We make household electrical goods, and dealers ask us for a mains table radio with tubes, in the style of the 1940s.
It is for listeners who want a good-looking set that can be repaired; we plan 20,000 a year.

1. It receives long, medium and short wave and separates stations 9 kHz apart on long and medium wave. The listener sees from the front which band is on and when a station is centred.
2. The scale is lit and at least 120 mm long for each band. Five to nine turns of the tuning knob cover it, and turning on past the end does no harm.
3. Sound output is at least 2.5 W. It takes at most 75 W from 110, 127 or 220 V.
4. Size is at most 530 wide, 350 high and 300 mm deep, with knobs and connectors but without the flexible cord. Mass is at most 12.5 kg.
5. It stands among furniture: rounded corners, and no fastener visible from the front, the sides or above.
6. It plays for six hours in a room at 35 °C, with its outside no more than 30 K warmer than the room.
7. No opening in the back passes the standard 12 mm test finger. Taking the back off disconnects the mains.
8. Tubes and dial lamps are changed from the back without soldering. They are the octal tubes and E10 lamps that dealers stock. Aerial, earth, pickup and extra loudspeaker connect by 4 mm plugs at 19 mm pitch.
9. Every knob stands a push of 30 N, sideways or straight in. In its carton the set stands shocks of 15 g.
10. Factory cost is at most €220.

We have wood, press, moulding, turning, welding, plating, lacquering and wiring shops. Suppliers offer castings, extrusions, springs, glass, textiles, rubber, coils and standard radio components.

**Design reasoning**

**1. Loads worked out from the brief**

- A shock of 15 g on the 2.3 kg mains transformer is 2.3 x 9.81 x 15 = 338 N, or 85 N on each of its four studs.
- The loudspeaker on its board weighs about 2.1 kg. That gives 309 N, or 77 N on each of four screws.
- The 30 N push on a knob acts at its front edge, far ahead of the shaft's bearing, so it bends the shaft.

**2. Loudspeaker beside the dial**

A 180 mm loudspeaker above a 176 mm dial frame already makes 356 mm, over the 350 mm height limit. Side by side they fit a cabinet 480 wide and 310 high. The three knobs stand in a row under the dial, 69 mm apart, with tuning in the middle.

**3. A curved cabinet with no screw head on its front**

- A moulded case would need one very large mould and press, which the cost aim doesn't favour. Jointed boards would need thick corners to carve round.
- I choose a 6 mm plywood shell, pressed in one piece from foot to foot. Its tightest inside radius is 30 mm, five times its thickness.
- A routed rim covers the shell's front end. The 9 mm walnut-faced front panel is glued behind it.
- The loudspeaker sits on a separate 9 mm baffle, screwed on from inside. Its bolt heads lie under the grille cloth. The dial frame is also screwed from behind, and the knobs' set screws sit about 12 mm deep in holes in their sides. A turned knob would bring its hole to the side or the top, so a rubber plug closes it. A pointed tool draws the plug out.
- Shell, bottom and runners run 5 mm past the back. With 1 mm, the heads of the back's screws would stand about 3 mm behind the cabinet's rear edge and show from the sides and above.
- From about 30° off square the scale's blackened screw heads would show through the dial glass. A black rubber ring, 3.4 mm thick, is pressed over the 2.4 mm heads and pulls off for repairs.

**4. Selectivity within 75 W**

- A straight receiver with four tuned circuits needs a four-gang capacitor and twelve coils for three bands. A superheterodyne puts four circuits into two fixed 469 kHz transformers and needs only a two-gang capacitor.
- Six octal tubes do the work: converter, IF amplifier, detector with triode, output pentode, rectifier and tuning eye.
- The mains transformer is rated 65 W. A second output tube would add 4.4 W of heater and about 250 V x 40 mA = 10 W of supply, which passes 75 W. One pentode stays.
- The loudspeaker's 900 ohm field coil also smooths the high tension, which saves a choke.

**5. Seven turns, and a harmless end stop**

- A knob straight on the capacitor would cover the scale in half a turn. Gears add backlash and pass the user's force into the capacitor's stops.
- A 0.5 mm cord runs from a waist on the spindle to a drum. Over the cord's middle they measure 5.5 and 77 mm, so the ratio is 14:1 and the rotor's 180° take seven turns. At the stops the cord should slip.
- Nine turns would need a 99 mm drum. The capacitor's shaft is only 44 mm above the deck, so that drum would foul it. Mine clears the deck by 3.7 mm.

**6. A scale that uses nearly the whole circle**

A pointer turning 180° with the capacitor would need 120 / π = 38 mm of radius for its smallest ring. That crowds three bands into the outer half of the window and leaves half the circle unused. Instead the same cord turns a 41 mm pulley on the pointer's own shaft: 180 x 77 / 41 = 338°. The smallest ring, 22.5 mm at its inner edge, is then 133 mm long. The pulley's set screw grips a round shaft, so the pointer can be set at any angle.

**7. Showing the band**

A flag fixed on the band switch's shaft would be 81 mm from the window and sweep 43 mm a step across the lit scale. A 32 mm crank swings a small flag on its own pivot instead. A 30° step of the switch moves the flag 20°, which is 9 mm at the 7 mm window. The window shows red, amber or green.

**8. A chassis that carries the iron and slides out**

- The chassis is 1.5 mm zinc-plated steel, folded into a deck, two aprons and lips. Two spot-welded cheeks stop it racking. A 3 mm sheet without cheeks would add about 1.1 kg and nearly use up the mass allowance.
- Four M4 screws from below hold it, through 10 mm sleeves that set its height. A batten stops it at the front.
- The loudspeaker has a plug, and the eye's socket is on a lead, so the chassis comes out complete.

**9. Heat out, fingers out**

The back has 75 slots of 40 x 6 mm, 174 cm² in all. The mains connector is riveted to it, so removing the back unplugs the set. The earth pin is 3 mm longer than the others and parts last. The fuse is 1 A against 65 / 110 = 0.59 A, with a further 0.5 A in the 220 V tap against 0.30 A.

**10. One brass hub, used six times**

Three knobs, the drum, the pulley and the crank are all phenolic, moulded round the same brass insert with an M4 set screw. At 120,000 inserts a year this should cost less than four different metal hubs.

**Making**

- Shell: plies glued and pressed round a heated form; one thickness throughout.
- Rim, front panel, bottom, baffle: routed plywood; round inside corners.
- Runners, glue blocks, batten: sawn beech.
- Chassis, cheeks, reflector, eye bracket: pierced, blanked and bent in dies; one bend radius, 1.5 mm.
- Knobs, wheels, crank, bezels, glass clips, badge: compression-moulded phenolic; draft, with side cores for the cord tracks and key holes.
- Scale and band flag: injection-moulded acrylic.
- Spindle, pointer shaft, bushes, inserts, pointer cap: turned from bar.
- Trim: aluminium extrusion, sawn.
- Grille bars: bent brass wire, nickel-plated.
- Pointer, eye ring, knob rings: blanked brass.
- Cord spring: wound spring wire. Component board: FR4.
- Back, cloth, felts, colour filters: cut on dies.
- Bought: tubes, sockets, transformers, capacitors, controls, coil pack, loudspeaker, lamps, glass, rubber ring and plugs, mains connector, fasteners.

**Assembly**

1. Glue the open shell round panel and rim. Close it with the bottom; add runners, batten, rubber washers and blocks.
2. Fit trim, dial frame and glass.
3. Build the baffle with loudspeaker, eye bracket, cloth, bars and badge; screw it in.
4. Weld and equip the chassis; wire it.
5. Fit spindle, pulley, cord, crank, flag, scale and black ring. Set the pointer, then tighten the pulley's screw.
6. Plug in the tubes and test outside the cabinet.
7. Slide the chassis in, fit the eye and drive the four screws.
8. Fit knobs, plug their holes and fit the back.

**Check against the brief**

1. Tuning display: met, by the eye. Band display: incomplete; the window changes colour, but the model's scale has no band names or colour key yet. They must be printed on it before release. 9 kHz separation: to be tested.
2. Scale: met, 133 mm at the shortest ring. Turns: met, seven. Slip at the stops: to be tested.
3. Output: loudspeaker and output transformer are rated 3 W; to be tested. Input: the mains transformer is rated 65 W; to be tested. Taps for all three voltages: met.
4. Size: met, 480 x 310 x 266 mm from knobs to cord connector. The connector stands 9 mm behind the cabinet, and the cord needs room to bend. Mass: not shown yet. The design figure is 10.5 kg, but a piece-by-piece estimate gives 11.4 kg, only 1.1 kg under the limit; to be weighed.
5. Rounded corners: met. No visible fasteners: missed in one detail. With the eye about level with the feet, the chassis screws show from the front: with their washers the heads hang 1 + 3.1 = 4.1 mm below the bottom, in the open gap between the runners. Before release a black strip 6 mm high must be glued under the bottom's front edge, from runner to runner. The model still lacks it. With their washers the back's screw heads stand at most 1 + 3.1 = 4.1 mm behind the back, and the cabinet runs 5 mm past it. The black ring covers the scale's screw heads, and a plug closes the hole in each knob.
6. Warmth: to be tested. Almost all air enters and leaves through the back.
7. Test finger: met; the slots are 6 mm wide and the largest open holes 10 mm. Disconnection: met.
8. Tubes, lamps and plugs: met. The grid leads end in pull-off clips, and the eye and lamp holders draw out to the rear. Lamps stronger than 0.95 W could soften the acrylic scale, so "6.3 V, 0.95 W at most" must be marked beside the holders; the model has no such marking yet.
9. Knob push: to be tested, above all on the bought volume and band shafts and the sheet that holds them. The tuning spindle sees 30 x 55.3 / 12.3 = 135 MPa at its clip groove, under half its yield. Shock: to be tested; I estimate that the deck yields from about 23 g. The rubber washers seat the chassis but don't float it, and the baffle's screws have only 3.7 mm of full thread in the 9 mm panel.
10. Cost: not costed; a priced parts list with shop times must be set against the €220 before release. The shared insert, the moulded wheels and the field coil that replaces a choke serve it.

design.py (build123d, millimetres) builds the pieces and their assembly, and ends with product, the parts list, where each made piece names the folder of its shop programs. Its other words: bodies: what moves as one, the first standing still; joins: how the copies of a body hold; joints: a tree, each at 0 in the pose drawn; loops: pins that close a linkage; couples: gears, screws, belts and cables; springs: their two ends; cables: drawn only; order: each copy with the way it comes from, and how far; show: about six seconds of the product at work; set: formed after fitting; along: threaded on before the wire is fixed; in_place: wound, tied or threaded where it sits; yearly: how many are made in a year; spec: the ratings, loads, sizes and flows of such a product. Part 1 of 3:

FILE: design.py
"""Six-tube, three-band table radio with a round lit dial, in a bent plywood cabinet."""
from functools import cache
from itertools import pairwise
from math import acos, atan2, cos, degrees, dist, radians, sin, tan

from build123d import *


# Cabinet. The front panel's face is y = 0; pairs are (x, z).
WIDTH, HEIGHT, DEPTH = 480, 310, 254
TOP_R, SIDE_R, WIDEST_Z, SHOULDER_R, HEEL_R = 1400, 650, 154, 38, 45
FOOT_X, RUNNER_W, RUNNER_H, RIM_PROUD = 151, 44, 9, 2
RIM_H, ROLL_W, ROLL_OUT_R, ROLL_IN_R, BEAD_W, BEAD_H, BEAD_R = 15, 18, 10, 6, 4, 5, 3
TRIM_D, TRIM_Z, TRIM_L = 12, 24, 2 * FOOT_X - 1
SHELL_T, PLY, BACK_T, REBATE, GLUE, SLIP = 6, 9, 3, 4, 0.1, 0.3
WALL = RIM_PROUD + SHELL_T
REAR_Y = DEPTH - RIM_H
BACK_Y = REAR_Y - 5 - BACK_T  # the cabinet runs on past the heads of the back's screws
BOTTOM_Z = RUNNER_H + SHELL_T
FLOOR_Z = BOTTOM_Z + PLY
BOTTOM_W, PANEL_REBATE, SHELL_HOLE = 372, 5, 5
BLOCK_W, BLOCK_L, BLOCK_T, BLOCK_ANGLES, TOP_BLOCK_ANGLES = 20, 30, 18, (-7, 7), (87, 93)  # glue blocks
BATTEN_L, BATTEN_H, BACK_GAP = 300, 10, 1
RUNNER_X, RUNNER_SCREW_Y = FOOT_X + RUNNER_W / 2, (35, 115, 195)
RUNNER_SCREWS, HEAD_SUNK = [(side * RUNNER_X, y) for side in (-1, 1) for y in RUNNER_SCREW_Y], 2.5
VENT, VENTS = (40, 6), [(15 * i, z) for i in range(-12, 13) for z in (125, 180, 235)]
TRIM_PINS, PIN_D, PIN_L, PIN_IN = (-120, 0, 120), 2, 12, 4
PILOT, PILOT_35, PILOT_DEPTH, SINK_3, SINK_4 = 2.1, 2.5, 7, 6, 9  # for screws of 3, 3.5 and 4
CLEAR_3, CLEAR_4, RIVET_HOLE, COVER_HOLE = 3.4, 4.5, 3.1, 5.5

# Grille
GRILLE_TOP, GRILLE_TOP_R = (0, 271.5), 1350
GRILLE_BOTTOM, GRILLE_BOTTOM_R = (25, 90.5), 1200
GRILLE_LEFT, GRILLE_LEFT_R = (-188, 178), 290
GRILLE_RIGHT_R, GRILLE_CORNER = 102, 12
SPEAKER = (-91, 181)
BAR_D, BAR_PITCH, BAR_Y = 4, 8, 5.5
BAR_Z = [BAR_PITCH * i for i in range(-2, 3)]
BAR_SPAN, BAR_LEG, BAR_BEND, BAR_POCKET, BAR_POCKET_DEPTH = 204, 12, 4, (22, 44), 5.8  # bent ends
BADGE_W, BADGE_T, BADGE_TIP, BADGE_LEDGE, CREST_W, CREST_SIDE, CREST_TOP = 30, 5, -20, 16, 33, 25, 32
CLOTH_T, BAFFLE_X, BAFFLE_Z, BAFFLE_BAY_R, SOUND_HOLE = 0.5, (-202, 43), 72, 86, 146
BAFFLE_SCREWS = [(-190, 86), (-190, 274), (20, 81), (32, 286)]
BAFFLE_Y = PLY + CLOTH_T + PLY
SPEAKER_D, SPEAKER_PCD, SPEAKER_L, FRAME_T, NUT_H = 180, 168, 84, 1.5, 3.2
GASKET, GASKET_T, GASKET_HOLE = (184, 152), 4, 9
SPEAKER_Y = BAFFLE_Y + NUT_H  # the frame is clamped between two nuts on each bolt, which squeezes the felt by a fifth
SQUEEZE = 0.4  # of the glass's felt and the rubber washers
EYE, EYE_D, EYE_BORE, EYE_H, EYE_RING = (0, 250), 41, 25, 7, (37.5, 34.5)
EYE_SPIGOT, EYE_TUBE_D, EYE_TUBE_L, EYE_Y = 38, 30, 84, 12.5
BRACKET_W, BRACKET_L, BRACKET_ARM, BRACKET_TOP = 44, 80, 22, 45
BRACKET_SCREWS = [(-14, 37), (14, 37)]
EYE_CLIP_Z, EYE_CLIP_L, EYE_CLIP_BASE, EYE_CLIP_MOUTH = -71, 12, 16, 22
EYE_RIVETS = [Pos(x, BRACKET_ARM, EYE_CLIP_Z) * Rot(-90, 0, 0) for x in (-4.5, 4.5)]

# Dial and knobs
DIAL, BEZEL_D, BEZEL_BORE, BEZEL_H = (104, 180), 176, 150, 9
SCALE_Y, SCALE_RINGS, SCALE_TICKS, WINDOW_R, WINDOW_D, WINDOW_GAP = 23, (26, 48, 70), (21, 41, 51), 72, 7, 22
RING_W, RING_DEPTH, MARK_W, MARK_L, MARK_DEPTH = 3.5, 0.8, 1, 3, 1.2
CAP_D, CAP_H, CAP_LAND = 29, 5, 1
POINTER_Y, POINTER_L, POINTER_TAIL, POINTER_W, POINTER_ANGLE = 21, 70, 25, 1.2, 22
KNOB_D, KNOB_H, KNOB_FACE, LOBES, KNOB_RING = 41, 14, 12.5, 12, (25, 22)
KNOB_Y, KNOB_Z, KNOB_PITCH = -4, 65, 69
VOLUME, TUNING, BAND = KNOBS = [(DIAL[0] + i * KNOB_PITCH, KNOB_Z) for i in (-1, 0, 1)]
BRASS_T, INLAY, DRAFT = 0.5, 0.3, tan(radians(1.5))
DIAL_HOLE, GLASS_D, GLASS_T, PAD_T, CLIP_R, CLIP_H = 157, 160, 2, 2, 83.5, 7
BOSS_R, BOSS_W, BOSS_L, BOSS_CORNER, BOSS_BORE = 87, 12, 8, 4, 10.5  # the bezel's screw bosses
SCALE_D, SCALE_T, POST_R, CAP_HUB, CAP_HUB_L = 182, 3, 85, 10, 7
CAP_THREAD, CAP_PITCH, CAP_TAP_L, CAP_DRILL_L, RELIEF_D, RELIEF_W = 4, 0.7, 7.2, 8.4, 3, 1.2  # M4
HUB_D, NECK_L, INSERT_D, INSERT_Z, SHAFT_HOLE = 25, 3, 14, (-7, 4), 10
MASK, MASK_T, MASK_HOLE, MASK_HOLE_DEPTH = (186, 160), 3.4, 5.4, 2.4
PLUG_D, PLUG_L, PLUG_IN = 5, 8, 12  # the plug ends just below the knob's side
KNOB_INSERT, RADIAL = Pos(0, 0, -NECK_L - INSERT_Z[0]), Rot(90, 0, 0)

# Chassis; pairs are (x, y) on the deck, (x, z) on the aprons
SHEET, BEND_R, LIP, MOUNT_IN, DRIVER_HOLE = 1.5, 1.5, 20, 12, 13
CHASSIS_X, APRON_Y, REAR_APRON_Y, DECK_Z = (-182, 200), 46, 222.5, 88
CHEEK_W, CHEEK_H, CHEEK_FLANGE, CHEEK_NOTCH = REAR_APRON_Y - APRON_Y - 2 * SHEET, 56, 15, (2, 6)
CHEEK_VENT, CHEEK_VENTS = 8, [(CHEEK_H / 2, y) for y in (-40, 0, 40)]
CUSHION_D, CUSHION, SLEEVE_D, SLEEVE_L, MOUNT_HOLE, WIDE_WASHER_T = 15, 3, 7, 10, 8, 1
LIP_Z = BOTTOM_Z + SLEEVE_L  # the screws draw the chassis down on the sleeves
SEAT_D, SEAT_DEPTH = CUSHION_D + 1, FLOOR_Z + CUSHION - SQUEEZE - LIP_Z
MOUNTS = [(x, y - MOUNT_IN) for x in (-130, 130) for y in (APRON_Y, REAR_APRON_Y)]
REFLECTOR_Y = APRON_Y - SHEET
REFLECTOR_R, REFLECTOR_FLAT, WING, REFLECTOR_TOP_W = 94, 26, 16, 96
SKIRT_L = 130  # the reflector runs down over the apron and doubles it at the three controls
REFLECTOR_RIVETS = [(TUNING[0] + x, KNOB_Z) for x in (-34, 34)]
SOCKETS = {"V1": (108, 152), "V2": (121, 192), "V3": (35, 192), "V4": (-12, 180), "V5": (-65, 180), "outlet": (-115, 105)}
SOCKET_HOLE, SOCKET_H, SADDLE_T, SOCKET_RIVETS = 28, 4, 0.8, [(-19, 0), (19, 0)]
OCTAL_PIN, OCTAL_CIRCLE, OCTAL_SPIGOT, BASE_D, BASE_H = 2.36, 17.45, 8, 32, 14  # international octal base
TOP_CAP_D, CAPPED = 6.35, ("V1", "V2", "V3")  # the metal tubes' grid caps, 1/4 inch
METAL_TUBE_L, GLASS_TUBE_L, IF_CAN_H, GANG_H, TAG_L, HOOD_L = 59, 103, 80, 52, 14, 14
MAINS_AT, OUTPUT_AT, GANG_AT = (-137, 172), (42, 152), (160, 114)
IF_AT, CAN_AT, GROMMETS = [(168, 192), (78, 192)], [(-160, 113), (-160, 77)], [(-10, 63), (59, 172)]
MAINS_STUDS = [(x, y) for x in (-35, 35) for y in (-28, 28)]
OUTPUT_STUDS, IF_STUDS, GANG_STUDS = [(-28, 0), (28, 0)], [(-14, 0), (14, 0)], [(0, -20), (0, 20)]
GROMMET_HOLE, CAN_THREAD, POST_D, CLINCH_D = 14, 12, 4.2, 5.4
INLET, FUSE, TAP_FUSE, SELECTOR, JACKS = [(x, 48) for x in (-135, -85, -58, -16, 100)]
EARTH, RETURN = (-125, 67), (-40, 70)  # the protective earth has a stud of its own, next to the inlet
COVER_POSTS, COVER_POST_D = [(x, 72) for x in (-145, 0, 145)], 7.1
PANEL_T, PANEL_RIVETS, JACK_RIVETS = 2, [(-23, 0), (23, 0)], [(-68, 0), (68, 0)]
JACK_X = [pair + side * 19 / 2 for pair in (-45, 0, 45) for side in (-1, 1)]  # 4 mm plugs at 19 mm pitch
INLET_SIZE, INLET_HOLE, CORD_BLOCK_H, SELECTOR_D, JACK_HOLE, EARTH_LUG = (30, 14), (31, 15), 14, 22, 10, (10, 0)
INLET_PIN_L, EARTH_LEAD = 16, 3  # the earth pin makes first and breaks last
LUG, STUD_L, CAN_BOSS, FUSE_D, FUSE_L = 6, 7, 9, 18, 26
POT_L, PACK_L, PACK_AT, SHAFT_IN, LOCK_T, WASHER_T = 22, 45, (-8, -8), 10, 0.5, 0.8
LOCATOR = (-12, 0)  # the peg that keeps a control from turning in the apron
HOLDER_D, HOLDER_L = 13, 10
VANES = [section + y for section in (-15.5, 13.5) for y in range(-8, 9, 4)]

# Component board: the resistors and small capacitors, wired by hand to the sockets
BOARD_AT, BOARD_SIZE, BOARD_T, BOARD_POST = (26, 108), (222, 56), 1.6, 8
BOARD_ROW, BOARD_PITCH = 22, 9
BOARD_HOLES = [(x, y) for x in (-105, 0, 105) for y in (-BOARD_ROW, BOARD_ROW)]
BOARD_NETS = "RAW K4 G4 A4 HT VOICE VOL_LOW WIPER G3 K3 A3 EYE GND RADIO DETECTOR AGC K12 SCREEN OSC_G OSC_A".split()
BOARD_PADS = dict(zip(BOARD_NETS, [(BOARD_PITCH * i, -BOARD_ROW) for i in range(-10, 11) if i]))
BOARD_PADS["TARGET"] = (-2 * BOARD_PITCH, BOARD_ROW)  # the eye's supply, behind its dropping resistor

# Tuning drive; wheel sizes are over the cord's middle
SHAFT_D, FLAT, RUN_FIT, END_PLAY = 6, 2.5, 0.05, 0.2  # 6 mm control shafts
BUSH_D, BUSH_PITCH, BUSH_THREAD, BUSH_BODY, BUSH_AF = 10, 0.75, 10, 12, 14  # M10 x 0.75 panel bushes
CORD_D, WAIST_PD, DRUM_PD, PULLEY_PD, TRACK_W = 0.5, 5.5, 77, 41, 3
WAIST_W = 7  # three wraps, which walk one cord's width a turn
WHEEL_W, WHEEL_WALL, HUB_L, BUSH_HOLE, CHAMFER, NOTCH_W, HORN_W = 7, 2, 16, 10.2, 0.5, 2, 6
SET_SCREW_L, BITE = 6, 0.04  # the cup point bites into the flat
HUB_SCREW_Z = HUB_L + INSERT_Z[0]
HUB_INSERT = Pos(0, 0, HUB_SCREW_Z) * Rot(0, 180, 0)
GROOVE_D, GROOVE_W, SPINDLE_TAIL, SPIGOT_L, FLAT_L = 5, 0.75, 6, 6, 10  # DIN 6799 grooves
PEG, PEG_D, SPRING_D, SPRING_WIRE, SPRING_L, SPRING_Z = (-20, 18), 3, 5, 0.5, 26, 1.5
CORD_Y = APRON_Y + BUSH_BODY + END_PLAY + HUB_L
DRUM = (GANG_AT[0], 132)
NOTCH_X = DRUM_PD / 2 - 4
SPRING_FROM, SPRING_TO, CORD_NOTCH = [(DRUM[0] + x, CORD_Y - SPRING_Z, DRUM[1] + PEG[1])
                                      for x in (PEG[0] + PEG_D / 2, PEG[0] + PEG_D / 2 + SPRING_L, NOTCH_X)]
SHAFT_END_Y = KNOB_Y + NECK_L - FLAT_L
SPINDLE_L = CORD_Y - SHAFT_END_Y
SPINDLE_GROOVES = [CORD_Y - APRON_Y - SHEET + z for z in (-BUSH_BODY - END_PLAY - GROOVE_W, BUSH_THREAD + END_PLAY)]
ARBOR_L, ARBOR_GROOVE = CORD_Y - POINTER_Y - CAP_HUB_L, CORD_Y - APRON_Y + BUSH_THREAD
SWEEP = 180 * DRUM_PD / PULLEY_PD  # seven turns of the knob: half a turn of the rotor (14:1), the whole scale for the pointer


def polar(radius, angle, centre=(0, 0)):
    return centre[0] + radius * cos(radians(angle)), centre[1] + radius * sin(radians(angle))


def around(centre, points):
    return [(centre[0] + x, centre[1] + y) for x, y in points]


def row(names, pitch, y=0):
    """Named solder tags, evenly spaced."""
    names = names.split()
    return {name: (pitch * (i - (len(names) - 1) / 2), y) for i, name in enumerate(names)}


def bearing(start, end):
    return degrees(atan2(end[1] - start[1], end[0] - start[0]))


# Band indicator: a crank on the band shaft swings three filters past the scale's window
BAND_STEP, CRANK_R, CRANK_T, CRANK_PIN, ARM_W = 30, 32, 3, 4, 10
FLAG, FLAG_T, FLAG_HUB, FLAG_R, FILTER_R, FILTER_T = (DIAL[0], 82), 2, 8, 33, (17, 32), 0.5
POST_Y = SCALE_Y + SCALE_T
FLAG_Y = POST_Y + 1 + FILTER_T
CRANK_Y = FLAG_Y + FLAG_T + 1
CRANK_ANGLE = bearing(BAND, FLAG) - BAND_STEP
CRANK_AT = polar(CRANK_R, CRANK_ANGLE, BAND)
FLAG_STEP = bearing(FLAG, CRANK_AT) - bearing(FLAG, BAND)

CLIP_ANGLES = (0, 120, 240)
CLIPS = [polar(CLIP_R, a) for a in CLIP_ANGLES]
POSTS = [polar(POST_R, a) for a in (10, 110, 250)]  # clear of the baffle and of the clips
LAMPS = [(-45, 22), (45, 22)]
SPEAKER_SCREWS = [polar(SPEAKER_PCD / 2, a) for a in range(45, 360, 90)]
OCTAL = [polar(OCTAL_CIRCLE / 2, 45 * i - 22.5) for i in range(1, 9)]
DECK_STUDS = [*around(MAINS_AT, MAINS_STUDS), *around(OUTPUT_AT, OUTPUT_STUDS), *around(GANG_AT, GANG_STUDS),
              *[p for at in IF_AT for p in around(at, IF_STUDS)]]
BAR_HOLES = around(SPEAKER, [(side * BAR_SPAN / 2, z) for side in (-1, 1) for z in BAR_Z])
BAR_POCKETS = around(SPEAKER, [(side * (BAR_SPAN - BAR_POCKET[0] + 2 * BAR_D) / 2, 0) for side in (-1, 1)])
BAFFLE_BOLTS = around(SPEAKER, SPEAKER_SCREWS) + around(EYE, BRACKET_SCREWS)
BOARD_POSTS = around(BOARD_AT, BOARD_HOLES)
DRIVER_NOTCHES = around(MAINS_AT, MAINS_STUDS[1::2])  # a nut driver passes the rear lip here
DECK_RIVETS = [p for at in SOCKETS.values() for p in around(at, SOCKET_RIVETS)]
APRON_RIVETS = around(INLET, PANEL_RIVETS) + around(SELECTOR, PANEL_RIVETS) + around(JACKS, JACK_RIVETS)
BLOCKS = [(side * x, z, 90 - side * (90 - a)) for side in (-1, 1) for a in BLOCK_ANGLES
          for x, z in [polar(SIDE_R - WALL - 2 * GLUE - BLOCK_W / 2, a, (WIDTH / 2 - SIDE_R, WIDEST_Z))]]
TOP_BLOCKS = [(*polar(TOP_R - WALL - GLUE - BLOCK_W / 2, a, (0, HEIGHT - TOP_R)), a) for a in TOP_BLOCK_ANGLES]
BACK_SCREWS = [block[:2] for block in BLOCKS + TOP_BLOCKS]

# Solder tags of the bought units
SOCKET_TAGS = {str(i): polar(11.5, 45 * i - 22.5) for i in range(1, 9)}
MAINS_TAGS = row("H1 H2 CT A1 A2 F1", 9, -8) | row("0 110 127 220 SCREEN F2", 9, 8)
OUTPUT_TAGS, GANG_TAGS, TWO_TAGS = row("P1 P2 S1 S2", 8), row("RF GND OSC", 8), row("1 2", 6)
GANG_TOP, JACK_BREAK = {"TOP": (-18, 29)}, {"BREAK": (-22.5, 0)}
IF_TAGS = row("P1 P2", 7, -3.5) | row("S1 S2", 7, 3.5)
VOLUME_TAGS = row("LOW WIPER TOP", 7, 4) | row("S1 S2", 10, -7)
BAND_TAGS = row("RF GND OSC", 8, 10) | row("GRID ANODE AGC AERIAL", 8)
SPEAKER_TAGS, INLET_TAGS = row("F1 F2 V1 V2 FRAME", 10, -20), row("N E L", 9)
SELECTOR_TAGS = row("110 127", 9, -4.5) | row("COMMON 220", 9, 4.5)
JACK_TAGS = {name: (x, 0) for name, x in zip("LS1 LS2 PU1 PU2 EARTH AERIAL".split(), JACK_X)}


def front(at=(0, 0), y=0, turn=0):
    """Places a piece with its z toward the listener."""
    return Pos(at[0], y, at[1]) * Rot(90, 0, 0) * Rot(0, 0, turn)


def rear(at, y, turn=0):
    return front(at, y, turn) * Rot(180, 0, 0)


def down(at, z):
    return Pos(*at, z) * Rot(180, 0, 0)


def rod(d, z0, z1, at=((0, 0),), mode=Mode.ADD):
    with Locations(*[(x, y, (z0 + z1) / 2) for x, y in at]):
        Cylinder(d / 2, z1 - z0, mode=mode)


def bore(d, z0, z1, at=((0, 0),)):
    rod(d, z0, z1, at, Mode.SUBTRACT)


def slab(w, h, z0, z1, at=((0, 0),), mode=Mode.ADD):
    with Locations(*[(x, y, (z0 + z1) / 2) for x, y in at]):
        Box(w, h, z1 - z0, mode=mode)


def flat(z0, z1):
    """The flat on which a set screw bears."""
    slab(SHAFT_D, 2, z0, z1, [(0, -FLAT - 1)], Mode.SUBTRACT)


@cache
def outline(inset, above=0):
    """The cabinet seen from the front, set in by so much and cut off below a height."""
    with BuildSketch() as sketch:
        with Locations(Location((0, HEIGHT - TOP_R), -90)):
            Circle(TOP_R - inset)
        for side in (-1, 1):
            with Locations(Location((side * (SIDE_R - WIDTH / 2), WIDEST_Z), 90)):
                Circle(SIDE_R - inset, mode=Mode.INTERSECT)
        split(bisect_by=Plane.ZX.offset(RUNNER_H - RIM_PROUD + inset))
        fillet(sketch.vertices().group_by(Axis.Y)[-1], SHOULDER_R - inset)
        fillet(sketch.vertices().group_by(Axis.Y)[0], HEEL_R - inset)
        if above:
            split(bisect_by=Plane.ZX.offset(above))
    return sketch.sketch


def horseshoe(outer, inner):
    """The band between two outlines, open between the feet."""
    with BuildSketch() as sketch:
        add(outline(outer))
        add(outline(inner), mode=Mode.SUBTRACT)
        Rectangle(2 * FOOT_X, HEIGHT / 2, mode=Mode.SUBTRACT)
    return sketch.sketch


def grille_opening():
    with BuildSketch() as sketch:
        with Locations(polar(GRILLE_LEFT_R, 0, GRILLE_LEFT)):
            Circle(GRILLE_LEFT_R)
        for apex, radius, way in ((GRILLE_TOP, GRILLE_TOP_R, -90), (GRILLE_BOTTOM, GRILLE_BOTTOM_R, 90)):
            with Locations(polar(radius, way, apex)):
                Circle(radius, mode=Mode.INTERSECT)
        split(bisect_by=Plane.YZ.offset(DIAL[0]), keep=Keep.BOTTOM)
        with Locations(DIAL):
            Circle(GRILLE_RIGHT_R, mode=Mode.SUBTRACT)
        fillet(sketch.vertices(), GRILLE_CORNER)
    return sketch.sketch


def baffle_outline():
    with BuildSketch() as sketch:
        with Locations((BAFFLE_X[0], BAFFLE_Z)):
            Rectangle(BAFFLE_X[1] - BAFFLE_X[0], HEIGHT, align=Align.MIN)
        with Locations((0, HEIGHT - TOP_R)):
            Circle(TOP_R - WALL - 3, mode=Mode.INTERSECT)
        with Locations(DIAL):
            Circle(BAFFLE_BAY_R, mode=Mode.SUBTRACT)
        fillet(sketch.vertices(), 5)
    return sketch.sketch


def folded(*points):
    """The section of a folded sheet, from the corners of its middle line."""
    with BuildSketch() as sketch:
        with BuildLine():
            FilletPolyline(*points, radius=BEND_R + SHEET / 2)
        trace(line_width=SHEET)
    return sketch.sketch


# ---- Cabinet

def make_shell():
    with BuildPart() as shell:
        extrude(Plane.XZ.offset(REBATE) * horseshoe(RIM_PROUD, WALL), REBATE + REAR_Y, dir=(0, 1, 0))
        bore(SHELL_HOLE, 0, FLOOR_Z, RUNNER_SCREWS)
    return shell.part

def make_rim():
    def long_edges(z):
        face = rim.faces().filter_by(Plane.XY).filter_by_position(Axis.Z, z - 0.1, z + 0.1)[0]
        return Wire.combine(face.edges().filter_by(Axis.Y, reverse=True)).sort_by(SortBy.LENGTH)

    with BuildPart() as rim:
        extrude(horseshoe(0, ROLL_W), RIM_H)
        extrude(horseshoe(ROLL_W, ROLL_W + BEAD_W), BEAD_H)
        extrude(horseshoe(0, WALL + GLUE), REBATE, mode=Mode.SUBTRACT)  # rebate for the shell
        fillet(long_edges(RIM_H)[-1].edges(), ROLL_OUT_R)
        fillet(long_edges(RIM_H)[0].edges(), ROLL_IN_R)
        fillet(long_edges(BEAD_H)[0].edges(), BEAD_R)
    return rim.part


def boss_outlines(grow=0):
    """The dial bezel's three screw bosses, which reach back into notches of the panel."""
    with BuildSketch() as sketch:
        with PolarLocations(BOSS_R - BOSS_W, len(CLIPS)):
            RectangleRounded(2 * (BOSS_W + grow), BOSS_W + 2 * grow, BOSS_CORNER + grow)
    return sketch.sketch

def make_front_panel():
    with BuildPart() as panel:
        with BuildSketch():
            add(outline(WALL + GLUE, FLOOR_Z - PANEL_REBATE))
            add(grille_opening(), mode=Mode.SUBTRACT)
            add(Pos(DIAL) * boss_outlines(SLIP), mode=Mode.SUBTRACT)
        extrude(amount=-PLY)
        bore(DIAL_HOLE, -PLY, 0, [DIAL])
        bore(SHAFT_HOLE, -PLY, 0, KNOBS)
        bore(CLEAR_3, -PLY, 0, around(DIAL, CLIPS))
        bore(PILOT, -PLY, 0, [(x, TRIM_Z) for x in TRIM_PINS])
        bore(PILOT_35, -PLY, PILOT_DEPTH - PLY, BAFFLE_SCREWS)
        with BuildSketch(Plane.XY.offset(-PLY)), Locations(*BAR_POCKETS):
            RectangleRounded(*BAR_POCKET, 5)
        extrude(amount=BAR_POCKET_DEPTH, mode=Mode.SUBTRACT)
    return panel.part


def make_bottom():
    with BuildPart() as bottom:
        slab(BOTTOM_W, REAR_Y, -PLY, 0, [(0, REAR_Y / 2)])
        slab(BOTTOM_W, PLY, -PANEL_REBATE, 0, [(0, PLY / 2)], Mode.SUBTRACT)  # rebate for the front panel
        bore(MOUNT_HOLE, -PLY, 0, MOUNTS)
        bore(SEAT_D, -SEAT_DEPTH, 0, MOUNTS)  # seats of the rubber washers
        with Locations(*RUNNER_SCREWS):
            CounterSinkHole(CLEAR_3 / 2, SINK_3 / 2 + HEAD_SUNK, counter_sink_angle=90)
    return bottom.part


def make_runner():
    with BuildPart() as runner:
        slab(RUNNER_W, REAR_Y + REBATE, 0, RUNNER_H, [(0, (REAR_Y - REBATE) / 2)])
        bore(PILOT, 0, RUNNER_H, [(0, y) for y in RUNNER_SCREW_Y])
    return runner.part


def make_glue_block():
    with BuildPart() as block:
        slab(BLOCK_W, BLOCK_L, 0, BLOCK_T)
        bore(PILOT_35, 0, BLOCK_T)
    return block.part


def make_stop_batten():  # the chassis is pushed home against it
    with BuildPart() as batten:
        Box(BATTEN_L, APRON_Y - LIP - PLY, BATTEN_H, align=(Align.CENTER, Align.MIN, Align.MIN))
    return batten.part


def make_trim():
    with BuildPart() as trim:
        Cylinder(TRIM_D / 2, TRIM_L, rotation=(0, 90, 0))
        split(bisect_by=Plane.XY)
        bore(PILOT, 0, PIN_IN, [(x, 0) for x in TRIM_PINS])
    return trim.part


def make_back_cover():
    with BuildPart() as cover:
        with BuildSketch():
            add(outline(WALL + BACK_GAP, FLOOR_Z + BACK_GAP))
            with Locations(*VENTS):
                SlotOverall(*VENT, rotation=90, mode=Mode.SUBTRACT)
            with Locations(INLET):
                SlotOverall(*INLET_HOLE, mode=Mode.SUBTRACT)
        extrude(amount=BACK_T)
        bore(COVER_HOLE, 0, BACK_T, BACK_SCREWS + COVER_POSTS)
        bore(RIVET_HOLE, 0, BACK_T, around(INLET, PANEL_RIVETS))
        bore(SELECTOR_D + 2, 0, BACK_T, [SELECTOR])
        bore(FUSE_D + 2, 0, BACK_T, [FUSE, TAP_FUSE])
        bore(JACK_HOLE, 0, BACK_T, around(JACKS, JACK_TAGS.values()))
    return cover.part


# ---- Grille and tuning eye

def make_baffle():
    with BuildPart() as baffle:
        extrude(baffle_outline(), PLY)
        bore(SOUND_HOLE, 0, PLY, [SPEAKER])
        bore(EYE_SPIGOT, 0, PLY, [EYE])
        bore(BAR_D + SLIP, 0, PLY, BAR_HOLES)
        bore(CLEAR_4, 0, PLY, BAFFLE_SCREWS)
        with Locations(*[(*at, PLY) for at in BAFFLE_BOLTS]):
            CounterSinkHole(CLEAR_4 / 2, SINK_4 / 2, counter_sink_angle=90)
    return baffle.part


def make_grille_cloth():
    with BuildPart() as cloth:
        with BuildSketch():
            add(baffle_outline())
            with Locations(SPEAKER), GridLocations(BAR_SPAN, 0, 2, 1):
                SlotCenterToCenter(BAR_Z[-1] - BAR_Z[0], BAR_D + 2, rotation=90, mode=Mode.SUBTRACT)
        extrude(amount=CLOTH_T)
        bore(EYE_SPIGOT, 0, CLOTH_T, [EYE])
        bore(CLEAR_4, 0, CLOTH_T, BAFFLE_SCREWS)
    return cloth.part


def make_grille_bar():
    x = BAR_SPAN / 2
    with BuildPart() as bar:
        with BuildLine(Plane.XZ):
            FilletPolyline((-x, -BAR_LEG), (-x, 0), (x, 0), (x, -BAR_LEG), radius=BAR_BEND)
        with BuildSketch(Plane((-x, 0, -BAR_LEG))):
            Circle(BAR_D / 2)
        sweep()
    return bar.part


def make_badge():
    half, flank = BADGE_W / 2, -5
    with BuildPart() as badge:
        with BuildSketch():
            with BuildLine():
                RadiusArc((0, BADGE_TIP), (half, flank), -17)
                Polyline((half, flank), (half, BADGE_LEDGE), (CREST_W / 2, CREST_SIDE))
                mirror(about=Plane.YZ)
                ThreePointArc((CREST_W / 2, CREST_SIDE), (0, CREST_TOP), (-CREST_W / 2, CREST_SIDE))
            make_face()
            with PolarLocations(CREST_TOP - 2, 4, 69, 42, endpoint=True):  # five-leaved crest
                SlotOverall(18, 1.4, mode=Mode.SUBTRACT)
        extrude(amount=BADGE_T / 2, both=True, taper=2)
        with BuildSketch(Plane.XY.offset(BADGE_T / 2)):
            with Locations((0, BADGE_LEDGE - 1)):
                SlotOverall(BADGE_W - 1, 2)
        extrude(amount=0.5)
        with BuildSketch(Plane.XY.offset(BADGE_T / 2)):
            for x in range(-12, 13, 2):  # reeded shield
                SlotCenterPoint((x, (x * x / 16 - 4) / 2), (x, BADGE_LEDGE - 4), 0.9)
        extrude(amount=-0.6, mode=Mode.SUBTRACT)
        with Locations(*[(0, z, -BADGE_T / 2) for z in BAR_Z]):  # seats on the bars
            Cylinder((BAR_D + GLUE) / 2, 2 * BADGE_W, rotation=(0, 90, 0), mode=Mode.SUBTRACT)
    return badge.part


def make_eye_bezel():
    outer, spigot, seat, length = EYE_D / 2, (EYE_SPIGOT - SLIP) / 2, EYE_TUBE_D / 2 + 2, 6
    with BuildPart() as bezel:
        with BuildSketch(Plane.XZ) as section:
            Polygon((outer, 0), (outer - EYE_H * DRAFT, EYE_H), (EYE_RING[1] / 2 - 1, EYE_H), (EYE_BORE / 2 + 2, 3), (EYE_BORE / 2 + 1, 3),
                    (EYE_BORE / 2, 1.5), (EYE_BORE / 2, 0), (seat, 0), (seat + 0.1, -length), (spigot - 0.1, -length),
                    (spigot, 0), align=None)
            fillet(section.vertices().group_by(Axis.Y)[-1], 0.6)
        revolve()
        add(make_ring(EYE_RING[0] + END_PLAY, EYE_RING[1] - END_PLAY, 1).moved(Pos(0, 0, EYE_H - INLAY)), mode=Mode.SUBTRACT)
    return bezel.part


def make_ring(outer, inner, thickness):
    with BuildPart() as ring:
        rod(outer, 0, thickness)
        bore(inner, 0, thickness)
    return ring.part


def make_eye_ring():
    return make_ring(*EYE_RING, BRASS_T)


def make_eye_bracket():
    mid = SHEET / 2
    with BuildPart() as bracket:
        section = folded((BRACKET_TOP, -mid), (BRACKET_ARM + mid, -mid), (BRACKET_ARM + mid, -BRACKET_L))
        extrude(Plane.YZ * section, BRACKET_W / 2, both=True)
        bore(CLEAR_4, -SHEET, 0, BRACKET_SCREWS)
        with Locations(*EYE_RIVETS):
            bore(RIVET_HOLE, 0, SHEET)
    return bracket.part


def make_speaker_gasket():
    with BuildPart() as gasket:
        add(make_ring(*GASKET, GASKET_T))
        bore(GASKET_HOLE, 0, GASKET_T, SPEAKER_SCREWS)
    return gasket.part


# ---- Dial and knobs

def make_dial_bezel():
    outer, inner, spigot, length = BEZEL_D / 2, BEZEL_BORE / 2, DIAL_HOLE / 2 - 1, PLY
    with BuildPart() as bezel:
        extrude(boss_outlines(), BOSS_L, dir=(0, 0, -1), taper=1)
        bore(BEZEL_BORE + 2.5, -BOSS_L, 0)
        with BuildSketch(Plane.XZ) as section:
            Polygon((outer, 0), (outer - BEZEL_H * DRAFT, BEZEL_H), (inner + 1.5, BEZEL_H), (inner, -length),
                    (spigot - length * DRAFT, -length), (spigot, 0), align=None)
            fillet(section.vertices().group_by(Axis.Y)[-1], 5.5)
        revolve()
        bore(PILOT_35, -BOSS_L, BOSS_BORE - BOSS_L, CLIPS)
    return bezel.part


def make_glass_pad():
    return make_ring(GLASS_D + 1, BEZEL_BORE + 1, PAD_T)


def glass_seat():
    """The room under a clip's lip."""
    with BuildPart() as seat:
        with BuildSketch(), Locations((GLASS_D / 2 + 1 - CLIP_R - 10, 0)):
            Rectangle(20, 30)
        extrude(amount=PAD_T - SQUEEZE + GLASS_T, taper=1.5)
    return seat.part


def make_glass_clip():
    with BuildPart() as clip:
        with BuildSketch():
            with Locations((2, 0)):
                RectangleRounded(20, 16, 3)
        extrude(amount=CLIP_H, taper=1.5)
        add(glass_seat(), mode=Mode.SUBTRACT)
        Cone(RIVET_HOLE / 2, CLEAR_3 / 2, CLIP_H, align=(Align.CENTER, Align.CENTER, Align.MIN), mode=Mode.SUBTRACT)
    return clip.part


def make_scale():
    with BuildPart() as scale:
        rod(SCALE_D, -SCALE_T, 0)
        with BuildSketch():  # a graduated ring for each band
            for radius in reversed(SCALE_RINGS):
                Circle(radius)
                Circle(radius - RING_W, mode=Mode.SUBTRACT)
            with Locations((0, -WINDOW_R)):
                Rectangle(WINDOW_GAP, WINDOW_GAP, mode=Mode.SUBTRACT)
        extrude(amount=-RING_DEPTH, mode=Mode.SUBTRACT)
        with BuildSketch():
            for radius, ticks in zip(SCALE_RINGS, SCALE_TICKS):
                with PolarLocations(radius + 1 - MARK_L / 2, ticks, 90 - SWEEP / 2, SWEEP, endpoint=True):
                    Rectangle(MARK_L, MARK_W)
        extrude(amount=-MARK_DEPTH, mode=Mode.SUBTRACT)
        bore(WINDOW_D, -SCALE_T, 0, [(0, -WINDOW_R)])  # band window
        bore(CAP_HUB + 2, -SCALE_T, 0)
        bore(CLEAR_3, -SCALE_T, 0, POSTS)
    return scale.part


def make_band_flag():  # a clear fan that carries the filters, and a slotted tail for the crank's pin
    tail, near, far = 90 - bearing(FLAG, BAND), dist(FLAG, BAND) - CRANK_R - 1, dist(FLAG, CRANK_AT) + 1
    length, hole, taper = REFLECTOR_Y - END_PLAY - FLAG_Y, (POST_D + END_PLAY) / 2, 0.16
    with BuildPart() as flag:
        with BuildSketch():
            SlotCenterPoint(polar(far / 2, tail), (0, 0), ARM_W)
            SlotCenterPoint(polar((near + far) / 2, tail), polar(far, tail), CRANK_PIN + SLIP, mode=Mode.SUBTRACT)
        extrude(amount=FLAG_T)
        Cylinder(FLAG_R, FLAG_T, 3 * FLAG_STEP, rotation=(0, 0, -1.5 * FLAG_STEP), align=None)
        Cone(FLAG_HUB / 2, FLAG_HUB / 2 - 2 * taper, length, align=None)
        rod(FLAG_HUB, POST_Y + END_PLAY - FLAG_Y, 0)
        Hole(hole)
        Cone(hole, hole + taper, length, align=None, mode=Mode.SUBTRACT)
    return flag.part


def make_filter():
    with BuildPart() as pane:
        with BuildSketch():
            side = [(r, r * tan(radians(FLAG_STEP / 2)) - GLUE) for r in FILTER_R]
            Polygon(*[(x, -y) for x, y in side], *reversed(side), align=None)
        extrude(amount=FILTER_T)
    return pane.part


def make_band_crank():
    back = -WHEEL_W / 2
    with BuildPart() as crank:
        with BuildSketch(Plane.XY.offset(back)):
            Circle(HUB_D / 2 + 1)
            SlotCenterPoint(polar(CRANK_R / 2, CRANK_ANGLE), (0, 0), ARM_W)
        extrude(amount=CRANK_T, taper=1.5)
        with Locations((*polar(CRANK_R, CRANK_ANGLE), back)):
            Cone(CRANK_PIN / 2 + 0.1, CRANK_PIN / 2, WHEEL_W + 1, align=None)
        with Locations((0, 0, back)):
            Cone(HUB_D / 2 + 0.4, HUB_D / 2, HUB_L - back, align=None)
            Cone(4, 3.5, HUB_L - back, align=None, mode=Mode.SUBTRACT)
        add(insert_room(HUB_INSERT), mode=Mode.SUBTRACT)
    return crank.part


def make_pointer():
    with BuildPart() as pointer:
        with BuildSketch():
            with Locations((0, (POINTER_L - POINTER_TAIL) / 2)):
                Rectangle(POINTER_W, POINTER_L + POINTER_TAIL)
            Circle(CAP_HUB / 2 + 3)
            Circle((CAP_HUB + GLUE) / 2, mode=Mode.SUBTRACT)
        extrude(amount=BRASS_T)
    return pointer.part


def make_pointer_cap():
    with BuildPart() as cap:
        with BuildSketch(Plane.XZ):
            Polygon((0, -CAP_HUB_L), (CAP_HUB / 2, -CAP_HUB_L), (CAP_HUB / 2, 0), (CAP_D / 2, 0), (CAP_D / 2, CAP_LAND),
                    (0, CAP_H), align=None)
        revolve()
        bore(CAP_THREAD - CAP_PITCH, -CAP_HUB_L, CAP_DRILL_L - CAP_HUB_L)
        bore(CAP_THREAD, -CAP_HUB_L, CAP_TAP_L - CAP_HUB_L)
    return cap.part


def make_knob():
    outer, hollow = KNOB_D / 2, KNOB_RING[0] / 2 + 0.5
    with BuildPart() as lobe:
        with BuildSketch(Plane.XZ) as section:
            Polygon((hollow - 1, 0), (outer, 0), (outer - KNOB_H * 2 * DRAFT, KNOB_H), (hollow, KNOB_H), align=None)
            fillet(section.vertices().group_by(Axis.Y)[-1], 3.4)
        revolve(revolution_arc=360 / LOBES - 1)
        ends = lobe.faces().filter_by(GeomType.PLANE).filter_by(Plane.XY, reverse=True)
        fillet(ends.edges().filter_by_position(Axis.Z, 0.1, KNOB_H + 1), 1.4)
    with BuildPart() as knob:
        with BuildSketch(Plane.XZ) as section:
            with BuildLine():
                dish = RadiusArc((0, KNOB_FACE - 1), (KNOB_RING[1] / 2 - GLUE, KNOB_FACE + BRASS_T), -40)
                Polyline(dish @ 1, (KNOB_RING[1] / 2 - GLUE, KNOB_FACE), (outer - 1 - KNOB_FACE * 2 * DRAFT, KNOB_FACE),
                         (outer - 1, 0), (HUB_D / 2, 0), (HUB_D / 2 - 0.1, -NECK_L), (0, -NECK_L), dish @ 0)
            make_face()
            fillet(section.vertices().sort_by_distance((outer, KNOB_FACE))[0], 2)
        revolve()
        with PolarLocations(0, LOBES, 180 / LOBES + 0.5):
            add(lobe.part)
        add(insert_room(KNOB_INSERT), mode=Mode.SUBTRACT)
    return knob.part


def make_knob_ring():
    return make_ring(*KNOB_RING, BRASS_T)


def make_insert():  # knurled brass hub with an M4 set screw, moulded into knobs, wheels and crank
    with BuildPart() as insert:
        rod(INSERT_D, *INSERT_Z)
        Hole(SHAFT_D / 2)
        with Locations(RADIAL):
            bore(4, 0, INSERT_D)
    return insert.part


def key_hole():
    """The tapered hole through which a key reaches the set screw."""
    return RADIAL * Cone(CLEAR_4 / 2, CLEAR_4 / 2 + 0.8, 80, align=(Align.CENTER, Align.CENTER, Align.MIN), mode=Mode.PRIVATE)


def insert_room(place):
    with BuildPart() as room:
        rod(INSERT_D, *INSERT_Z)
        add(key_hole())
    return place * room.part


# ---- Chassis and tuning drive

def deck_holes():
    with BuildSketch() as holes:
        for d, places in ((SOCKET_HOLE, SOCKETS.values()), (RIVET_HOLE, DECK_RIVETS), (CLEAR_4, DECK_STUDS), (17, IF_AT),
                          (CAN_THREAD + 0.5, CAN_AT), (GROMMET_HOLE, GROMMETS), (POST_D, BOARD_POSTS)):
            with Locations(*places):
                Circle(d / 2)
        for at, size in ((MAINS_AT, (62, 30)), (OUTPUT_AT, (38, 12)), (GANG_AT, (30, 12)), ((DIAL[0] + 25, CORD_Y), (76, 8))):
            with Locations(at):
                SlotOverall(*size)
    return holes.sketch


def front_apron_holes():
    with BuildSketch() as holes:
        for d, places in ((BUSH_HOLE, KNOBS), (RIVET_HOLE, REFLECTOR_RIVETS), (CLEAR_3, around(LOCATOR, [VOLUME, BAND]))):
            with Locations(*places):
                Circle(d / 2)
    return holes.sketch


def rear_apron_holes():
    with BuildSketch() as holes:
        for d, places in ((RIVET_HOLE, APRON_RIVETS), (CAN_THREAD + 0.5, [FUSE, TAP_FUSE]), (SELECTOR_D + 2, [SELECTOR]),
                          (4, [EARTH, RETURN]), (COVER_POST_D, COVER_POSTS),
                          (JACK_HOLE, around(JACKS, (JACK_TAGS | JACK_BREAK).values()))):
            with Locations(*places):
                Circle(d / 2)
        with Locations(INLET):
            SlotOverall(*INLET_HOLE)
    return holes.sketch

def make_chassis():
    mid = SHEET / 2
    near, far, low, high = APRON_Y + mid, REAR_APRON_Y - mid, LIP_Z + mid, DECK_Z - mid
    with BuildPart() as chassis:
        section = folded((APRON_Y - LIP, low), (near, low), (near, high), (far, high), (far, low), (REAR_APRON_Y - LIP, low))
        extrude(Plane.YZ.offset(CHASSIS_X[0]) * section, CHASSIS_X[1] - CHASSIS_X[0], dir=(1, 0, 0))
        for plane, holes in ((Plane.XY.offset(high), deck_holes()), (Plane.XZ.offset(-near), front_apron_holes()),
                             (Plane.XZ.offset(-far), rear_apron_holes())):
            extrude(plane * holes, SHEET, both=True, mode=Mode.SUBTRACT)
        bore(CLINCH_D, LIP_Z, LIP_Z + SHEET, MOUNTS)
        bore(DRIVER_HOLE, LIP_Z, LIP_Z + SHEET, DRIVER_NOTCHES)
    return chassis.part

def make_chassis_cheek():  # ties the aprons together; the deck lies on its upper edge
    mid, half = SHEET / 2, (CHEEK_W - SHEET) / 2
    with BuildPart() as cheek:
        extrude(Plane.YZ * folded((-half, CHEEK_FLANGE), (-half, mid), (half, mid), (half, CHEEK_FLANGE)), CHEEK_H, dir=(1, 0, 0))
        slab(*[2 * size for size in CHEEK_NOTCH], 0, CHEEK_FLANGE, [(0, side * CHEEK_W / 2) for side in (-1, 1)], Mode.SUBTRACT)
        bore(CHEEK_VENT, 0, SHEET, CHEEK_VENTS)
    return cheek.part


def reflector_web(half_width):
    """The reflector laid flat, out to so far on each side."""
    edge, origin = REFLECTOR_R - 6, (-DIAL[0], -DIAL[1])
    side = [(edge, -SKIRT_L), (edge, -REFLECTOR_FLAT), (half_width, -REFLECTOR_FLAT), (half_width, REFLECTOR_FLAT),
            (edge, REFLECTOR_FLAT), (edge, REFLECTOR_FLAT + 6), (REFLECTOR_TOP_W / 2, REFLECTOR_R)]
    with BuildSketch() as sketch:
        Polygon(*side, *[(-x, y) for x, y in reversed(side)], align=None)
        for d, places in ((BUSH_HOLE, around(origin, [DIAL, *KNOBS])), (POST_D, POSTS + around(origin, [FLAG])),
                          (HOLDER_D, LAMPS), (RIVET_HOLE, around(origin, REFLECTOR_RIVETS))):
            with Locations(*places):
                Circle(d / 2, mode=Mode.SUBTRACT)
    return sketch.sketch


def make_reflector():
    mid, root = SHEET / 2, REFLECTOR_R - 4
    with BuildPart() as reflector:
        extrude(reflector_web(root), SHEET)
        for side in (-1, 1):
            wing = folded((side * root, mid), (side * (REFLECTOR_R - mid), mid), (side * (REFLECTOR_R - mid), WING))
            extrude(Plane.XZ * wing, REFLECTOR_FLAT, both=True)
    return reflector.part


def make_bush():
    with BuildPart() as bush:
        with BuildSketch():
            RegularPolygon(BUSH_AF / 2, 6, major_radius=False)
        extrude(amount=-BUSH_BODY)
        rod(BUSH_D, 0, BUSH_THREAD)
        chamfer(bush.edges().sort_by(Axis.Z)[-1], CHAMFER)
        Hole(SHAFT_D / 2)
    return bush.part


def make_spindle():
    with BuildPart() as spindle:
        rod(SHAFT_D - RUN_FIT, -SPINDLE_TAIL, SPINDLE_L)
        chamfer(spindle.edges().filter_by(GeomType.CIRCLE), CHAMFER)
        with Locations((0, 0, -WAIST_W / 2)):  # the waist that the cord is wrapped round
            add(make_ring(SHAFT_D, WAIST_PD - CORD_D, WAIST_W), mode=Mode.SUBTRACT)
        with Locations(*[(0, 0, z) for z in SPINDLE_GROOVES]):
            add(make_ring(SHAFT_D, GROOVE_D, GROOVE_W), mode=Mode.SUBTRACT)
        flat(SPINDLE_L - FLAT_L, SPINDLE_L)
    return spindle.part


def make_pointer_shaft():  # round under the pulley, whose screw locks it at any angle: that sets the pointer
    with BuildPart() as shaft:
        rod(SHAFT_D - RUN_FIT, -WHEEL_W / 2, ARBOR_L)
        rod(CAP_THREAD, ARBOR_L, ARBOR_L + SPIGOT_L)  # the cap screws tight on the shoulder
        ends = shaft.edges().filter_by(GeomType.CIRCLE).sort_by(Axis.Z)
        chamfer([ends[0], ends[-1]], CHAMFER)
        with Locations((0, 0, ARBOR_L)):
            add(make_ring(SHAFT_D, RELIEF_D, RELIEF_W), mode=Mode.SUBTRACT)
        with Locations((0, 0, ARBOR_GROOVE)):
            add(make_ring(SHAFT_D, GROOVE_D, GROOVE_W), mode=Mode.SUBTRACT)
    return shaft.part


def cord_wheel(pitch_d):
    track, hub, half, wall = (pitch_d - CORD_D) / 2, HUB_D / 2, WHEEL_W / 2, WHEEL_WALL
    with BuildPart() as wheel:
        with BuildSketch(Plane.XZ):
            Polygon((4, -half), (track + wall, -half), (track + wall, -TRACK_W / 2 - 0.1), (track, -TRACK_W / 2),
                    (track, TRACK_W / 2), (track + wall, TRACK_W / 2 + 0.1), (track + wall, half), (track - wall, half),
                    (track - wall - 0.2, wall - half), (hub + 0.4, wall - half), (hub, HUB_L), (3.5, HUB_L), align=None)
        revolve()
        add(insert_room(HUB_INSERT), mode=Mode.SUBTRACT)
    return wheel.part


def make_pulley():
    notches = [(PULLEY_PD / 2, side * (HORN_W + NOTCH_W) / 2) for side in (-1, 1)]
    with BuildPart() as pulley:
        add(cord_wheel(PULLEY_PD))
        slab(8, NOTCH_W, SPRING_Z - 1, WHEEL_W, notches, Mode.SUBTRACT)  # the cord is hitched round the horn between them
    return pulley.part


def make_drum():
    with BuildPart() as drum:
        add(cord_wheel(DRUM_PD))
        with Locations(PEG):  # the spring hooks over this peg
            Cone(PEG_D / 2 + 0.1, PEG_D / 2 - 0.04, WHEEL_W)
        slab(12, NOTCH_W, SPRING_Z - 1, WHEEL_W, [(NOTCH_X, PEG[1])], Mode.SUBTRACT)  # the cord's way in
    return drum.part


def make_cord_spring():
    return make_ring(SPRING_D, SPRING_D - 2 * SPRING_WIRE, SPRING_L)


def make_component_board():
    with BuildPart() as board:
        slab(*BOARD_SIZE, 0, BOARD_T)
        bore(3.2, 0, BOARD_T, BOARD_HOLES)
        bore(2.15, 0, BOARD_T, BOARD_PADS.values())
    return board.part


# ---- Bought parts

def make_dial_cord():
    wheels = [(TUNING, WAIST_PD / 2), (DRUM, DRUM_PD / 2), (DIAL, PULLEY_PD / 2)]
    with BuildPart() as cord:
        with BuildSketch():
            for grow, mode in ((CORD_D / 2, Mode.ADD), (-CORD_D / 2, Mode.SUBTRACT)):
                tangents = []
                for (a, ra), (b, rb) in pairwise(wheels + wheels[:1]):
                    span = Vector(b) - Vector(a)
                    normal = degrees(atan2(span.Y, span.X) - acos((ra - rb) / span.length))
                    tangents += [polar(ra + grow, normal, a), polar(rb + grow, normal, b)]
                    with Locations(a):
                        Circle(ra + grow, mode=mode)
                Polygon(*tangents, align=None, mode=mode)
        extrude(amount=CORD_D / 2, both=True)
        for (at, radius), turns in zip(wheels, (3, 2, 2)):  # the further wraps
            with Locations((*at, -1.5 * CORD_D)):
                add(make_ring(2 * radius + CORD_D, 2 * radius - CORD_D, turns * CORD_D))
    return cord.part


def make_mask_ring():  # hides the scale's screws; its blind holes grip their heads
    with BuildPart() as mask:
        add(make_ring(*MASK, MASK_T))
        bore(MASK_HOLE, 0, MASK_HOLE_DEPTH, POSTS)
    return mask.part


def make_glass():
    with BuildPart() as glass:
        rod(GLASS_D, -GLASS_T, 0)
    return glass.part


def make_speaker():
    rim, cone = SPEAKER_D / 2, SOUND_HOLE / 2 + 3
    with BuildPart() as speaker:
        with BuildSketch(Plane.XZ):
            Polygon((0, -30), (0, -SPEAKER_L), (35, -SPEAKER_L), (35, -40), (24, -40), (cone + 2, -6), (cone + 2, -FRAME_T),
                    (rim, -FRAME_T), (rim, 0), (cone, 0), (13, -34), align=None)
        revolve()
        bore(CLEAR_4, -FRAME_T, 0, SPEAKER_SCREWS)
        rod(2, -SPEAKER_L - LUG, -SPEAKER_L, SPEAKER_TAGS.values())
    return speaker.part


def octal_contacts():
    rod(2, -TAG_L, LUG - TAG_L, SOCKET_TAGS.values())
    bore(OCTAL_PIN, SOCKET_H - 11.5, SOCKET_H, OCTAL)
    bore(OCTAL_SPIGOT + 0.3, -TAG_L, SOCKET_H)
    slab(3, 2.6, -TAG_L, SOCKET_H, [(OCTAL_SPIGOT / 2, 0)], Mode.SUBTRACT)


def octal_base():
    rod(BASE_D, 0, BASE_H)
    rod(OCTAL_PIN, -11, 0, OCTAL)
    rod(OCTAL_SPIGOT, -13, 0)
    slab(2.2, 2.2, -13, 0, [(OCTAL_SPIGOT / 2, 0)])


def hood(z0):
    """The insulating skirt round the tags of a plug or cable socket."""
    rod(BASE_D, z0, z0 + HOOD_L)
    bore(BASE_D - 4, z0, z0 + HOOD_L)


def make_socket():
    with BuildPart() as socket:
        with BuildSketch():
            SlotOverall(46, 31)
        extrude(amount=SADDLE_T)
        rod(SOCKET_HOLE - 1, LUG - TAG_L, SOCKET_H)
        bore(RIVET_HOLE, 0, SADDLE_T, SOCKET_RIVETS)
        octal_contacts()
    return socket.part


def make_eye_socket():
    with BuildPart() as socket:
        rod(BASE_D, LUG - TAG_L, SOCKET_H)
        hood(LUG - TAG_L - HOOD_L)
        octal_contacts()
    return socket.part


def make_speaker_plug():
    with BuildPart() as plug:
        octal_base()
        hood(BASE_H)
        rod(2, BASE_H, BASE_H + LUG, SOCKET_TAGS.values())
    return plug.part


def make_eye_clip():  # grips the tube's base; the tube draws out to the rear
    with BuildPart() as clip:
        with BuildSketch(Plane.XY.offset(EYE_CLIP_Z)):
            for grow, mode in ((SADDLE_T, Mode.ADD), (0, Mode.SUBTRACT)):
                Circle(BASE_D / 2 + grow, mode=mode)
                Rectangle(EYE_CLIP_BASE + 2 * grow, BRACKET_ARM - SADDLE_T + grow, align=(Align.CENTER, Align.MIN), mode=mode)
            Rectangle(EYE_CLIP_MOUTH, BASE_D, align=(Align.CENTER, Align.MAX), mode=Mode.SUBTRACT)
        extrude(amount=EYE_CLIP_L / 2, both=True)
        with Locations(*EYE_RIVETS):
            bore(RIVET_HOLE, -SADDLE_T, 0)
    return clip.part


def make_tube(d, length, shoulder=8, top_cap=False):
    with BuildPart() as tube:
        rod(d, BASE_H, length)
        fillet(tube.edges().sort_by(Axis.Z)[-1], shoulder)
        octal_base()
        if top_cap:
            rod(TOP_CAP_D, length, length + LUG)
    return tube.part


def make_grid_clip():  # a slit spring cap with a solder tag; it pulls off when the tube is changed
    with BuildPart() as clip:
        rod(TOP_CAP_D + 2 * BRASS_T, 1, LUG + BRASS_T)
        bore(TOP_CAP_D - 2 * BITE, 0, LUG)
        slab(2 * TOP_CAP_D, 1, 0, LUG, mode=Mode.SUBTRACT)
        rod(2, LUG, 2 * LUG)
    return clip.part


def make_eye_tube():
    with BuildPart() as tube:
        add(make_tube(EYE_TUBE_D, EYE_TUBE_L, shoulder=3))
        with BuildSketch(Plane.XZ):  # the fluorescent cup round the cathode's cap
            Polygon((4.5, EYE_TUBE_L), (4.5, EYE_TUBE_L - 4), (11.5, EYE_TUBE_L), align=None)
        revolve(mode=Mode.SUBTRACT)
    return tube.part


def make_mains_transformer():
    with BuildPart() as unit:
        slab(84, 70, 0, 45)
        slab(56, 60, 45, 68)
        fillet(unit.edges().group_by(Axis.Z)[-1], 8)
        rod(4, -STUD_L, 0, MAINS_STUDS)
        rod(2, -TAG_L, 0, MAINS_TAGS.values())
    return unit.part


def make_output_transformer():
    with BuildPart() as unit:
        slab(32, 34, 8, 34)
        fillet(unit.edges().filter_by(Axis.Z), 6)
        slab(48, 20, 0, 42)
        slab(66, 20, 0, 1.5)
        rod(4, -STUD_L, 0, OUTPUT_STUDS)
        rod(2, -TAG_L, 0, OUTPUT_TAGS.values())
    return unit.part


def make_if_transformer():
    with BuildPart() as unit:
        rod(36, 0, IF_CAN_H)
        fillet(unit.edges().sort_by(Axis.Z)[-1], 3)
        rod(2, IF_CAN_H, IF_CAN_H + LUG)
        rod(4, -STUD_L, 0, IF_STUDS)
        rod(2, -TAG_L, 0, IF_TAGS.values())
    return unit.part


def make_can(d, height, depth):
    """An electrolytic or a fuse holder: a body on a threaded boss, with two tags."""
    with BuildPart() as unit:
        rod(d, 0, height)
        fillet(unit.edges().sort_by(Axis.Z)[-1], 2)
        rod(CAN_THREAD, -depth, 0)
        rod(2, -depth - LUG, -depth, TWO_TAGS.values())
    return unit.part


def make_gang_frame():
    axis = DRUM[1] - DECK_Z
    with BuildPart() as frame:
        slab(50, 60, 0, GANG_H)
        slab(50, 27, 3, GANG_H, [(0, -14.5), (0, 14.5)], Mode.SUBTRACT)
        slab(44, 0.6, 3, axis - 5, [(0, y + 2) for y in VANES])
        with Locations((0, 0, axis)):
            Cylinder((SHAFT_D + 0.1) / 2, 60, rotation=(90, 0, 0), mode=Mode.SUBTRACT)
        rod(4, -STUD_L, 0, GANG_STUDS)
        rod(2, -STUD_L, 0, GANG_TAGS.values())
        rod(1.5, GANG_H, GANG_H + LUG, GANG_TOP.values())  # the aerial section's upper stator tag
    return frame.part


def make_gang_rotor():
    middle = CORD_Y - GANG_AT[1]
    with BuildPart() as rotor:
        rod(SHAFT_D - RUN_FIT, middle - 32, HUB_L)
        for z in (middle - 32, middle + 30.1):
            rod(9, z, z + 1.9)
        with Locations(*[(0, 0, middle - y) for y in VANES]):
            Cylinder(20, 0.6, 180, rotation=(0, 0, 90 + POINTER_ANGLE * PULLEY_PD / DRUM_PD), align=None)
        flat(HUB_L - FLAT_L, HUB_L)
    return rotor.part
